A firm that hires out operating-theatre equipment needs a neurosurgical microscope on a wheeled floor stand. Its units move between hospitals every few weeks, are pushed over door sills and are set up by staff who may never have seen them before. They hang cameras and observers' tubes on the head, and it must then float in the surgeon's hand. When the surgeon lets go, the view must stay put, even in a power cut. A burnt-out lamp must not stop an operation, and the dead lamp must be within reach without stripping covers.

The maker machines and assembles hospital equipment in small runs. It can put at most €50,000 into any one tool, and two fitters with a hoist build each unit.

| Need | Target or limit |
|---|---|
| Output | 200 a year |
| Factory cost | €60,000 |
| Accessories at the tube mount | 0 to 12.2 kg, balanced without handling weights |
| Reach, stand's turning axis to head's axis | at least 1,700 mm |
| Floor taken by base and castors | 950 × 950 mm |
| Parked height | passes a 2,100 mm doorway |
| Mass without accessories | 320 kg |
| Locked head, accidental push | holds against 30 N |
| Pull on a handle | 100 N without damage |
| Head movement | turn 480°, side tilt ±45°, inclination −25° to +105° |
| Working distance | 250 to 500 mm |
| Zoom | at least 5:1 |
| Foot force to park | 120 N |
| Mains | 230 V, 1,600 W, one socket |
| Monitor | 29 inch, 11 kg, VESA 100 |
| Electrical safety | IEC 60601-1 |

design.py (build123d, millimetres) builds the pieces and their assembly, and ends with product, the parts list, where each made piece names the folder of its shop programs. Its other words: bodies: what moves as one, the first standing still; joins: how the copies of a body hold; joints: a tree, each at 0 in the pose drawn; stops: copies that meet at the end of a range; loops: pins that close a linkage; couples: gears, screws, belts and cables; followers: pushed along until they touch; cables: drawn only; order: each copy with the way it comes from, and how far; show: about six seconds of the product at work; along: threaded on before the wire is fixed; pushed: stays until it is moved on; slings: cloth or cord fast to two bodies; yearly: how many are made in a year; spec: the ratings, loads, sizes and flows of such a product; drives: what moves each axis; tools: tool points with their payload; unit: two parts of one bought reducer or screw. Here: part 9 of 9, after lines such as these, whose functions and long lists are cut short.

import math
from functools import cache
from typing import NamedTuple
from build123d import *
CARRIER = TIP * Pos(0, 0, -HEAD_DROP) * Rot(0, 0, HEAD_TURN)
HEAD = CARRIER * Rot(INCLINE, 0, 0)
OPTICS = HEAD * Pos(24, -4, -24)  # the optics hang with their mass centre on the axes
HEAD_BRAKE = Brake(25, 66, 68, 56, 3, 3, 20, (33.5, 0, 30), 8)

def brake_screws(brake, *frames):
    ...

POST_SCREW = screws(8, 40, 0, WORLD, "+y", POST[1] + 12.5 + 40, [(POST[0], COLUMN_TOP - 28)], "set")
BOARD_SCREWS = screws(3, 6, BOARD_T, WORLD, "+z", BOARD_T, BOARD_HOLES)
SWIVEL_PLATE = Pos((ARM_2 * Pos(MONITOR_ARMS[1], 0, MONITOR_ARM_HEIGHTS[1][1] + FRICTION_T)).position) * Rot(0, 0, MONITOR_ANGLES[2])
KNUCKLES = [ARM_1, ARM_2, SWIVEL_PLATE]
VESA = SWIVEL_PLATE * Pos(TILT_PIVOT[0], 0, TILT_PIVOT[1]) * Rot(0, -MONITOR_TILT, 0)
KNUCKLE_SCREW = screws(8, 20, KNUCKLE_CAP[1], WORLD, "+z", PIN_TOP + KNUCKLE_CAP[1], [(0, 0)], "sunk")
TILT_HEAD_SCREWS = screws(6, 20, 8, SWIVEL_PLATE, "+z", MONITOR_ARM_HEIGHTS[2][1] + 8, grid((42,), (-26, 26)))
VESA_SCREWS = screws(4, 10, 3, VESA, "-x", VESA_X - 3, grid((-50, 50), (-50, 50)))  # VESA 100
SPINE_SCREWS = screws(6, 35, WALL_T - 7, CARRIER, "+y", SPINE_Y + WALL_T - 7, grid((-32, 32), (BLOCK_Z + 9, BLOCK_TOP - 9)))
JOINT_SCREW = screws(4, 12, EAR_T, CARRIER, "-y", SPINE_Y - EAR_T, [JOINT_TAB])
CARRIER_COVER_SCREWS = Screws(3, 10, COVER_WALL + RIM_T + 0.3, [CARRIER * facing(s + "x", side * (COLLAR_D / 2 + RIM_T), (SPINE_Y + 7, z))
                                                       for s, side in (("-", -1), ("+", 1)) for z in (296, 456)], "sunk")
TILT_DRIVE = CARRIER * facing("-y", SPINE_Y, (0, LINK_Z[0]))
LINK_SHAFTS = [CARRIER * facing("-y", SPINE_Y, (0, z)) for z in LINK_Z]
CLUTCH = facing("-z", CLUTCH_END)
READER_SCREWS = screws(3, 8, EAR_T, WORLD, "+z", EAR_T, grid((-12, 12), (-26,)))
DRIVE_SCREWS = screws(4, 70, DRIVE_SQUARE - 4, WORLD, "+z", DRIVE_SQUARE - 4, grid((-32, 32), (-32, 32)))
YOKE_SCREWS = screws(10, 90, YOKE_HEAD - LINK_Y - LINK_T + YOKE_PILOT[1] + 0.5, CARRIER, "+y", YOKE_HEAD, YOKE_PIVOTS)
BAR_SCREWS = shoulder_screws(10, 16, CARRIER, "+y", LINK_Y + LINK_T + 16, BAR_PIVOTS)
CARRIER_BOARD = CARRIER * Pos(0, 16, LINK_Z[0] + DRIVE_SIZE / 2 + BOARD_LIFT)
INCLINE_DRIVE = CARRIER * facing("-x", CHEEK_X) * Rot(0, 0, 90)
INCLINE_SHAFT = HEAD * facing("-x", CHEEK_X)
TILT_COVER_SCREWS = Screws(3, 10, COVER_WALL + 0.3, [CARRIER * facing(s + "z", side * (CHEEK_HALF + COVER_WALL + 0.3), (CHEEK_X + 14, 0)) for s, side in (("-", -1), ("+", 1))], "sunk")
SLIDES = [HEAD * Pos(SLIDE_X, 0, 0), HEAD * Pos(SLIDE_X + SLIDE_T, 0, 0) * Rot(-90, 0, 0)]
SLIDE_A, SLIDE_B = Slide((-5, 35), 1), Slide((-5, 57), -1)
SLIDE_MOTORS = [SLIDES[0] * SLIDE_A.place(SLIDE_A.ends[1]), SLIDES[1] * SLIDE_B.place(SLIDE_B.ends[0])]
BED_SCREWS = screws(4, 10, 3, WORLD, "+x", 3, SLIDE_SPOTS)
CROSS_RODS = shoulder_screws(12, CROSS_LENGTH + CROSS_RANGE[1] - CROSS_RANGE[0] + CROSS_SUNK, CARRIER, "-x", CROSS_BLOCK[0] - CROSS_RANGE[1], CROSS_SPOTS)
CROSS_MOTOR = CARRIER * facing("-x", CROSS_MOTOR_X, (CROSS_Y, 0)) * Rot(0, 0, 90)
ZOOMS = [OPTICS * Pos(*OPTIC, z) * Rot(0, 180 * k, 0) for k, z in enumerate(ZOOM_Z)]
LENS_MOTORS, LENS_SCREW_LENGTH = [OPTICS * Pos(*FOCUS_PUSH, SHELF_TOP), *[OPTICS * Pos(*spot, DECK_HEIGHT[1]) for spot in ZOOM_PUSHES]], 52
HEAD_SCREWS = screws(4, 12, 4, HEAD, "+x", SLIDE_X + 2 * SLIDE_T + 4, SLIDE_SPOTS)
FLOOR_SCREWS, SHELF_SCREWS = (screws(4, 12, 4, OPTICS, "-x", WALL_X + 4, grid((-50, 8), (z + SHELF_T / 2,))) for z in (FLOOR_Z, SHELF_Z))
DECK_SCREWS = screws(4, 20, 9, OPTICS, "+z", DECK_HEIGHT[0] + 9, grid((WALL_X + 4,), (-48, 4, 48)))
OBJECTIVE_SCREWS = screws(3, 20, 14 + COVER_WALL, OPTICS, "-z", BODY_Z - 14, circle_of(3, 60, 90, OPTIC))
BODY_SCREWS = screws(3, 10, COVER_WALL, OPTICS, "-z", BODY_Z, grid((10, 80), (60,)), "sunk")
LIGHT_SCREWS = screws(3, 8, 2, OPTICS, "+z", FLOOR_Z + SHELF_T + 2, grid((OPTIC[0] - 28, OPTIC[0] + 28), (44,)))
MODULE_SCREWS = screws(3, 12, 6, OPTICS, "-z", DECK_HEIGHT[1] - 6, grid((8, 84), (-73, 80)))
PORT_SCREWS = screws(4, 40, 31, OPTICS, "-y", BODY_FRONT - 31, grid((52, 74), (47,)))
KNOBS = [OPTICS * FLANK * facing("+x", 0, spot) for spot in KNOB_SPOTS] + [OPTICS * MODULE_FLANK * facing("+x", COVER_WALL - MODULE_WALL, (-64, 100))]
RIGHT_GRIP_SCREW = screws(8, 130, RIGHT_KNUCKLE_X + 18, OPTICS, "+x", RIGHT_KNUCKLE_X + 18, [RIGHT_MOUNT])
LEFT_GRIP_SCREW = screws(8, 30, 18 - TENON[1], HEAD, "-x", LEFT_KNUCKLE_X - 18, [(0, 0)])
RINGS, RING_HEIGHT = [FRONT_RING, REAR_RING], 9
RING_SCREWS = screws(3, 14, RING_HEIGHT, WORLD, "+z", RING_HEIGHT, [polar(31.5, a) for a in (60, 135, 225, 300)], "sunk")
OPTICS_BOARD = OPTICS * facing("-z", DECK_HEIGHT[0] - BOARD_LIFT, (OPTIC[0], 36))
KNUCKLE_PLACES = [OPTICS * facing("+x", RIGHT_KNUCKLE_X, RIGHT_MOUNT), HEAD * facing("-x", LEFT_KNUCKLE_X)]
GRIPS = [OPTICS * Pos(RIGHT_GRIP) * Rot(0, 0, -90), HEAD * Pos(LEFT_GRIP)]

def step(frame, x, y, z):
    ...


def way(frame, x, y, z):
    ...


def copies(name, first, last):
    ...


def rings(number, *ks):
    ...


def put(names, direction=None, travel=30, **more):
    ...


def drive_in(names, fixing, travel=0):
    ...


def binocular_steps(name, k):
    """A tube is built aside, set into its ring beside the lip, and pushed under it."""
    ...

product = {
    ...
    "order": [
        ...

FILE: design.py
        {"group": "spine", "steps": [
            put(["Carrier spine-1"]),
            put(["Bearing 6805 inner ring-3", "Bearing 6805 outer ring-3"], way(LINK_SHAFTS[0], 0, 0, 1), 40),
            put(["Shaft spacer-1", "Inner spacer 11-1"], way(LINK_SHAFTS[0], 0, 0, 1), 30),
            put(["Bearing 6805 inner ring-4", "Bearing 6805 outer ring-4"], way(LINK_SHAFTS[0], 0, 0, 1), 20),
            put(["@lower tilt link"], way(CARRIER, 0, 1, 0), 90),
            put(["Bearing 6805 inner ring-5", "Bearing 6805 outer ring-5"], way(LINK_SHAFTS[1], 0, 0, 1), 40),
            put(["Shaft spacer-2", "Inner spacer 11-2"], way(LINK_SHAFTS[1], 0, 0, 1), 30),
            put(["Bearing 6805 inner ring-6", "Bearing 6805 outer ring-6"], way(LINK_SHAFTS[1], 0, 0, 1), 20),
            put(["@upper tilt link"], way(CARRIER, 0, 1, 0), 90),
            put(["Lock nut KM5-2"], way(TILT_DRIVE, 0, 0, 1), 45),
            put(["Key 22-1"], way(TILT_DRIVE, 1, 0, 0), 15),
            put(["Angle reader-1"], way(TILT_DRIVE, 0, 0, 1), 20),
            drive_in(["Reader screw-1", "Reader screw-2"], READER_SCREWS.within(TILT_DRIVE)),
            put(["@tilt drive"], way(TILT_DRIVE, 0, 0, 1), 130),
            drive_in(copies("Drive screw", 1, 4), DRIVE_SCREWS.within(TILT_DRIVE)),
            put(copies("Pillar M3x10", 5, 8), [0, 0, 1], 15),
            put(["Axis board-2"], path=[[0, 0, 5], step(CARRIER, 0, -100, 0)]),
            drive_in(copies("Board screw", 5, 8), BOARD_SCREWS.within(CARRIER_BOARD)),
            put(["Lock nut KM5-3"], way(LINK_SHAFTS[1], 0, 0, 1), 30),
        ]},
        put(["@spine"], way(CARRIER, 0, 1, 0), 100),
        drive_in(copies("Spine screw", 1, 4), SPINE_SCREWS),
        drive_in(["Rotary joint screw-1"], JOINT_SCREW, 90),
        {"group": "carrier cover", "steps": [
            put(["Carrier cover-1"]),
            put(["Head display-1"], way(CARRIER, 0, -1, 0), 10),
            put(["Status lamp-1"], way(CARRIER, 0, -1, 0), 15),
        ]},
        put(["@carrier cover"], way(CARRIER, 0, -1, 0), 130),
        put(["Carrier cover screw-1", "Carrier cover screw-2"], way(CARRIER_COVER_SCREWS.places[0], 0, 0, 1), 13),
        put(["Carrier cover screw-3", "Carrier cover screw-4"], way(CARRIER_COVER_SCREWS.places[2], 0, 0, 1), 13),
        # yoke, inclination and balance slides
        {"group": "incline drive", "steps": [
            put(["Fine drive-2", "Fine drive output-2"]),
            put(["Clutch magnet-2", "Clutch armature-2"], way(INCLINE_DRIVE, 0, 0, -1), 40),
            drive_in(copies("Head brake screw", 9, 12), brake_screws(HEAD_BRAKE, INCLINE_SHAFT * CLUTCH), 40),
            put(["Angle ring-2"], way(INCLINE_DRIVE, 0, 0, -1), 20),
        ]},
        {"group": "bottom link", "steps": [
            put(["Bottom link-1"]),
            put(["Bush 16x20-1", "Bush 16x20-2"], way(CARRIER, -1, 0, 0), 25),
            put(["Bush 16x20-3", "Bush 16x20-4"], way(CARRIER, 1, 0, 0), 25),
            put(["Slide motor-3", "Slide screw C-1"], way(CROSS_MOTOR, 0, 0, 1), 110),
        ]},
        {"group": "tilt housing", "steps": [
            put(["Tilt cheek-1"]),
            put(["Bearing 6805 inner ring-7", "Bearing 6805 outer ring-7"], way(INCLINE_DRIVE, 0, 0, 1), 40),
            put(["Shaft spacer-3", "Inner spacer 11-3"], way(INCLINE_DRIVE, 0, 0, 1), 30),
            put(["Bearing 6805 inner ring-8", "Bearing 6805 outer ring-8"], way(INCLINE_DRIVE, 0, 0, 1), 20),
            put(["Dowel 8x24-1"], way(CARRIER, 1, 0, 0), 24),
            put(["Incline shaft-1"], way(CARRIER, 1, 0, 0), 180),
            put(["Lock nut KM5-4"], way(INCLINE_DRIVE, 0, 0, 1), 100),
            put(["Key 22-2"], way(INCLINE_SHAFT, 1, 0, 0), 15),
            put(["Angle reader-2"], way(INCLINE_DRIVE, 0, 0, 1), 20),
            drive_in(["Reader screw-3", "Reader screw-4"], READER_SCREWS.within(INCLINE_DRIVE)),
            put(["@incline drive"], way(INCLINE_DRIVE, 0, 0, 1), 130),
            drive_in(copies("Drive screw", 5, 8), DRIVE_SCREWS.within(INCLINE_DRIVE)),
            put(["Tilt cover-1"], way(CARRIER, -1, 0, 0), 140),
            put(["Tilt cover screw-1"], way(TILT_COVER_SCREWS.places[0], 0, 0, 1), 13),
            put(["Tilt cover screw-2"], way(TILT_COVER_SCREWS.places[1], 0, 0, 1), 13),
            put(["Cheek nut-1"], way(CARRIER, -1, 0, 0), 20),
            put(["@bottom link"], path=[step(CARRIER, -36, 0, 0), step(CARRIER, 0, 60, 0)]),
            drive_in(["Cheek screw-1", "Cheek screw-2"], CROSS_RODS),
        ]},
        put(["@tilt housing"], [0, 0, -1], 100),
        {"group": "yoke bar", "steps": [
            put(["Yoke bar-1"]),
            *[put(rings(6001, k), way(CARRIER, 0, 1, 0), 25) for k in (5, 6)],
        ]},
        put(copies("Collar 3.9", 3, 4), way(CARRIER, 0, 1, 0), 20),
        put(["@yoke bar"], way(CARRIER, 0, 1, 0), 30),
        put(copies("Collar 3.9", 5, 6), way(CARRIER, 0, 1, 0), 20),
        drive_in(["Bar screw-1"], BAR_SCREWS),
        drive_in(["Bar screw-2"], BAR_SCREWS),
        put(copies("Yoke pin", 1, 3), way(CARRIER, 0, 1, 0), 30),
        {"group": "yoke", "steps": [
            put(["Yoke-1"]),
            *[put(rings(6003, k), way(CARRIER, 0, -1, 0), 25) for k in (1, 2, 3)],
            put(copies("Inner spacer 22", 1, 3), way(CARRIER, 0, 1, 0), 40),
            *[put(rings(6003, k), way(CARRIER, 0, 1, 0), 25) for k in (4, 5, 6)],
            put(copies("Loom grommet", 1, 2), way(CARRIER, 0, 1, 0), 25),
        ]},
        put(["@yoke"], way(CARRIER, 0, 1, 0), 55),
        put(copies("Yoke washer", 1, 3), way(CARRIER, 0, 1, 0), 20),
        drive_in(["Yoke screw-1"], YOKE_SCREWS),
        drive_in(["Yoke screw-2"], YOKE_SCREWS),
        drive_in(["Yoke screw-3"], YOKE_SCREWS),
        put(["Slide bed A-1"], way(HEAD, 1, 0, 0), 30),
        drive_in(copies("Bed screw", 1, 4), BED_SCREWS.within(SLIDES[0])),
        {"group": "carriage A", "steps": [put(["Slide carriage-1"]), put(["Slide nut-1"], way(SLIDE_MOTORS[0], 0, 0, 1), 20)]},
        put(["@carriage A"], way(HEAD, 1, 0, 0), 30),
        put(copies("Guide pin A", 1, 2), way(SLIDE_MOTORS[0], 0, 0, -1), 130),
        put(["Slide motor-1", "Slide screw A-1"], way(SLIDE_MOTORS[0], 0, 0, 1), SLIDE_A.screw_length + 3),
        put(["Slide bed B-1"], way(HEAD, 1, 0, 0), 30),
        drive_in(copies("Bed screw", 5, 8), BED_SCREWS.within(SLIDES[1])),
        {"group": "carriage B", "steps": [put(["Slide carriage-2"]), put(["Slide nut-2"], way(SLIDE_MOTORS[1], 0, 0, 1), 20)]},
        put(["@carriage B"], way(HEAD, 1, 0, 0), 30),
        put(copies("Guide pin B", 1, 2), way(SLIDE_MOTORS[1], 0, 0, -1), 130),
        put(["Slide motor-2", "Slide screw B-1"], way(SLIDE_MOTORS[1], 0, 0, 1), SLIDE_B.screw_length + 3),
        # optics
        {"group": "optics frame", "steps": [
            put(["Optics wall-1"]),
            put(["Optics floor-1"], way(OPTICS, 1, 0, 0), 30),
            drive_in(["Frame screw-1", "Frame screw-2"], FLOOR_SCREWS),
            put(["Illuminator-1"], way(OPTICS, 0, 1, 0), 90),
            drive_in(["Light screw-1", "Light screw-2"], LIGHT_SCREWS),
            put(["Optics shelf-1"], way(OPTICS, 1, 0, 0), 30),
            drive_in(["Frame screw-3", "Frame screw-4"], SHELF_SCREWS),
            put(["Lens 20-1", "Lens 20-2"], way(OPTICS, 0, 0, 1), 20),
        ]},
        put(["@optics frame"], way(OPTICS, 1, 0, 0), 60),
        drive_in(copies("Head screw", 1, 4), HEAD_SCREWS),
        put(["Focus laser-1", "Focus laser-2"], way(OPTICS, 0, 0, 1), 25),
        {"group": "focus", "steps": [
            put(["Focus carriage-1"]),
            put(["Lens 50-1"], way(OPTICS, 0, 0, 1), 30),
            put(["Bush 6x10-1"], way(OPTICS, 0, 0, -1), 12),
            put(["Bush 6x10-2"], way(OPTICS, 0, 0, 1), 12),
            put(["Lens nut-1"], way(OPTICS, 0, 0, 1), 18),
        ]},
        put(["@focus"], way(OPTICS, 1, 0, 0), 100),
        put(["Lens motor-1", "Lens screw-1"], way(OPTICS, 0, 0, 1), LENS_SCREW_LENGTH + 3),
        *[{"group": f"zoom {k}", "steps": [
            put([f"Zoom carriage-{k}"]),
            put(copies("Zoom lens", 2 * k - 1, 2 * k), way(place, 0, 0, 1), 30),
            put([f"Bush 6x10-{2 * k + 1}"], way(place, 0, 0, -1), 12),
            put([f"Bush 6x10-{2 * k + 2}"], way(place, 0, 0, 1), 12),
            put([f"Lens nut-{k + 1}"], way(OPTICS, 0, 0, 1), 18),
        ]} for k, place in enumerate(ZOOMS, 1)],
        put(["@zoom 1"], way(OPTICS, 0, 0, 1), 45),
        put(["@zoom 2"], way(OPTICS, 0, 0, 1), 50),
        {"group": "optics deck", "steps": [
            put(["Optics deck-1"]),
            put(copies("Pillar M3x10", 9, 12), way(OPTICS, 0, 0, -1), 15),
            put(["Optics board-1"], way(OPTICS, 0, 0, -1), 30),
            drive_in(copies("Board screw", 9, 12), BOARD_SCREWS.within(OPTICS_BOARD)),
        ]},
        put(["@optics deck"], way(OPTICS, 0, 0, 1), 60),
        drive_in(copies("Deck screw", 1, 3), DECK_SCREWS, 130),
        put(["Guide pin 138-1", "Guide pin 138-2", "Guide pin 72-1"], way(OPTICS, 0, 0, 1), 148),
        *[put([f"Lens motor-{k}", f"Lens screw-{k}"], way(OPTICS, 0, 0, 1), LENS_SCREW_LENGTH + 3) for k in (2, 3)],
        put(["Lens 20-3", "Lens 20-4"], way(OPTICS, 0, 0, 1), 20),

        *[put([copy], path=[step(OPTICS, 0, 0, 5), step(OPTICS, 0, -120, 0)]) for copy in ("Relay prism-1", "Beam splitter-1", "Camera-1")],
        {"group": "top module", "steps": [
            put(["Top module-1"]),
            put(["Encoder-1", "Encoder shaft-1"], path=[step(KNOBS[3], 0, 0, -30), step(OPTICS, 0, 30, 0), step(OPTICS, 0, 0, -80)]),
            put(["Panel nut-1"], way(KNOBS[3], 0, 0, 1), 20),
            put(["Splitter knob-1"], way(KNOBS[3], 0, 0, 1), 20),
            put(["Tube ring-1"], way(RINGS[0], 0, 0, 1), 30),
            drive_in(copies("Ring screw", 1, 4), RING_SCREWS.within(RINGS[0])),
            put(["Dowel 4x10-1"], way(RINGS[0], 0, 0, 1), 12),
            put(["Tube ring-2"], way(RINGS[1], 0, 0, 1), 30),
            drive_in(copies("Ring screw", 5, 8), RING_SCREWS.within(RINGS[1])),
            put(["Dowel 4x10-2"], way(RINGS[1], 0, 0, 1), 12),
        ]},
        put(["@top module"], way(OPTICS, 0, 0, 1), 80),
        drive_in(copies("Module screw", 1, 4), MODULE_SCREWS, 160),
        {"group": "optics cover", "steps": [
            put(["Optics cover-1"]),
            put(["Encoder-2", "Encoder shaft-2"], path=[step(KNOBS[0], 0, 0, -30), step(OPTICS, 0, 30, 0), step(OPTICS, 0, 0, 140)]),
            put(["Panel nut-2"], way(KNOBS[0], 0, 0, 1), 20),
            put(["Knob-1"], way(KNOBS[0], 0, 0, 1), 20),
            put(["Encoder-3", "Encoder shaft-3"], path=[step(KNOBS[1], 0, 0, -30), step(OPTICS, 0, 30, 0), step(OPTICS, 0, 0, 140)]),
            put(["Panel nut-3"], way(KNOBS[1], 0, 0, 1), 20),
            put(["Knob-2"], way(KNOBS[1], 0, 0, 1), 20),
            put(["Encoder-4", "Encoder shaft-4"], path=[step(KNOBS[2], 0, 0, -30), step(OPTICS, 0, 30, 0), step(OPTICS, 0, 0, 140)]),
            put(["Panel nut-4"], way(KNOBS[2], 0, 0, 1), 20),
            put(["Knob-3"], way(KNOBS[2], 0, 0, 1), 20),
            put(["Readout-1"], way(OPTICS, 0, -1, 0), 10),
        ]},
        put(["@optics cover"], way(OPTICS, 0, 0, -1), 140),
        drive_in(["Body screw-1", "Body screw-2"], BODY_SCREWS),
        {"group": "objective", "steps": [
            put(["Objective cell-1"]),
            put(["Front lens-1"], way(OPTICS, 0, 0, 1), 20),
        ]},
        put(["@objective"], way(OPTICS, 0, 0, -1), 30),
        drive_in(copies("Objective screw", 1, 3), OBJECTIVE_SCREWS),
        {"group": "ports", "steps": [
            put(["Port block-1"]),
            put(["Side prism-1"], way(OPTICS, -1, 0, 0), 60),
            put(["Side port-1"], way(OPTICS, -1, 0, 0), 20),
            put(["Port cap-1"], way(OPTICS, 1, 0, 0), 20),
        ]},
        put(["@ports"], way(OPTICS, 0, -1, 0), 60),
        drive_in(["Port screw-1", "Port screw-2"], PORT_SCREWS),
        *binocular_steps("Main", 1),
        *binocular_steps("Rear", 2),
        # grips
        {"group": "grip spindle", "steps": [
            put(["Grip spindle-1"]),
            put(["Dowel 3x12-1", "Dowel 3x12-2"], way(OPTICS, -1, 0, 0), 12),
        ]},
        put(["@grip spindle"], way(OPTICS, 1, 0, 0), 120),
        {"group": "right grip", "steps": [
            put(["Grip knuckle-1"]),
            put(["Right grip arm-1"], way(OPTICS, 0, 1, 0), 30),
            put(["Grip front-1"], way(GRIPS[0], 0, 1, 0), 50),
            put(["Grip back-1"], way(GRIPS[0], 0, 1, 0), 50),
            put(copies("Grip button", 1, 5), way(GRIPS[0], 0, -1, 0), 20),
            put(["Release button-1", "Release button-2"], way(GRIPS[0], 0, 1, 0), 20),
        ]},
        put(["@right grip"], way(KNUCKLE_PLACES[0], 0, 0, 1), 40),
        drive_in(["Right grip screw-1"], RIGHT_GRIP_SCREW),
        {"group": "left grip", "steps": [
            put(["Grip knuckle-2"]),
            put(["Left grip arm-1"], way(HEAD, 0, 1, 0), 30),
            put(["Grip front-2"], way(GRIPS[1], 0, 1, 0), 50),
            put(["Grip back-2"], way(GRIPS[1], 0, 1, 0), 50),
            put(copies("Grip button", 6, 10), way(GRIPS[1], 0, -1, 0), 20),
            put(["Release button-3", "Release button-4"], way(GRIPS[1], 0, 1, 0), 20),
        ]},
        put(["@left grip"], way(KNUCKLE_PLACES[1], 0, 0, 1), 40),
        drive_in(["Left grip screw-1"], LEFT_GRIP_SCREW),
        # monitor
        put(["Monitor post-1"], [0, 0, 1], 100),
        drive_in(["Post screw-1"], POST_SCREW),
        put(["Dowel 8x24-2"], [0, 0, 1], 24),
        put(["Knuckle pin-1"], [0, 0, 1], 40),
        put(["Friction washer-1"], [0, 0, 1], 40),
        {"group": "monitor arm 1", "steps": [
            put(["Inner monitor arm-1"]),
            put(["Bush 30x25-1"], [0, 0, -1], 35),
        ]},
        put(["@monitor arm 1"], [0, 0, 1], 40),
        put(["Wave spring-1"], [0, 0, 1], 40),
        put(["Knuckle cap-1"], [0, 0, 1], 40),
        drive_in(["Knuckle screw-1"], KNUCKLE_SCREW.within(KNUCKLES[0])),
        put(["Dowel 8x24-3"], [0, 0, 1], 24),
        put(["Knuckle pin-2"], [0, 0, 1], 40),
        put(["Friction washer-2"], [0, 0, 1], 40),
        {"group": "monitor arm 2", "steps": [
            put(["Outer monitor arm-1"]),
            put(["Bush 30x25-2"], [0, 0, -1], 35),
        ]},
        put(["@monitor arm 2"], [0, 0, 1], 40),
        put(["Wave spring-2"], [0, 0, 1], 40),
        put(["Knuckle cap-2"], [0, 0, 1], 40),
        drive_in(["Knuckle screw-2"], KNUCKLE_SCREW.within(KNUCKLES[1])),
        put(["Dowel 8x24-4"], [0, 0, 1], 24),
        put(["Knuckle pin-3"], [0, 0, 1], 40),
        put(["Friction washer-3"], [0, 0, 1], 40),
        {"group": "monitor swivel", "steps": [
            put(["Monitor swivel-1"]),
            put(["Bush 30x25-3"], [0, 0, -1], 35),
        ]},
        put(["@monitor swivel"], [0, 0, 1], 40),
        put(["Wave spring-3"], [0, 0, 1], 40),
        put(["Knuckle cap-3"], [0, 0, 1], 40),
        drive_in(["Knuckle screw-3"], KNUCKLE_SCREW.within(KNUCKLES[2])),
        {"group": "monitor", "steps": [
            put(["Monitor-1", "Monitor screen-1"]),
            put(["Tilt head stem-1", "Tilt head plate-1"], way(VESA, -1, 0, 0), 30),
            put(["Dowel 4x40-1"], way(VESA, 0, 1, 0), 40),
            drive_in(copies("VESA screw", 1, 4), VESA_SCREWS),
        ]},
        put(["@monitor"], [0, 0, 1], 40),
        put(["Tilt head screw-1", "Tilt head screw-2"], path=[step(TILT_HEAD_SCREWS.places[0], 0, 0, 23), step(SWIVEL_PLATE, -150, 0, 20)]),
    ],
}
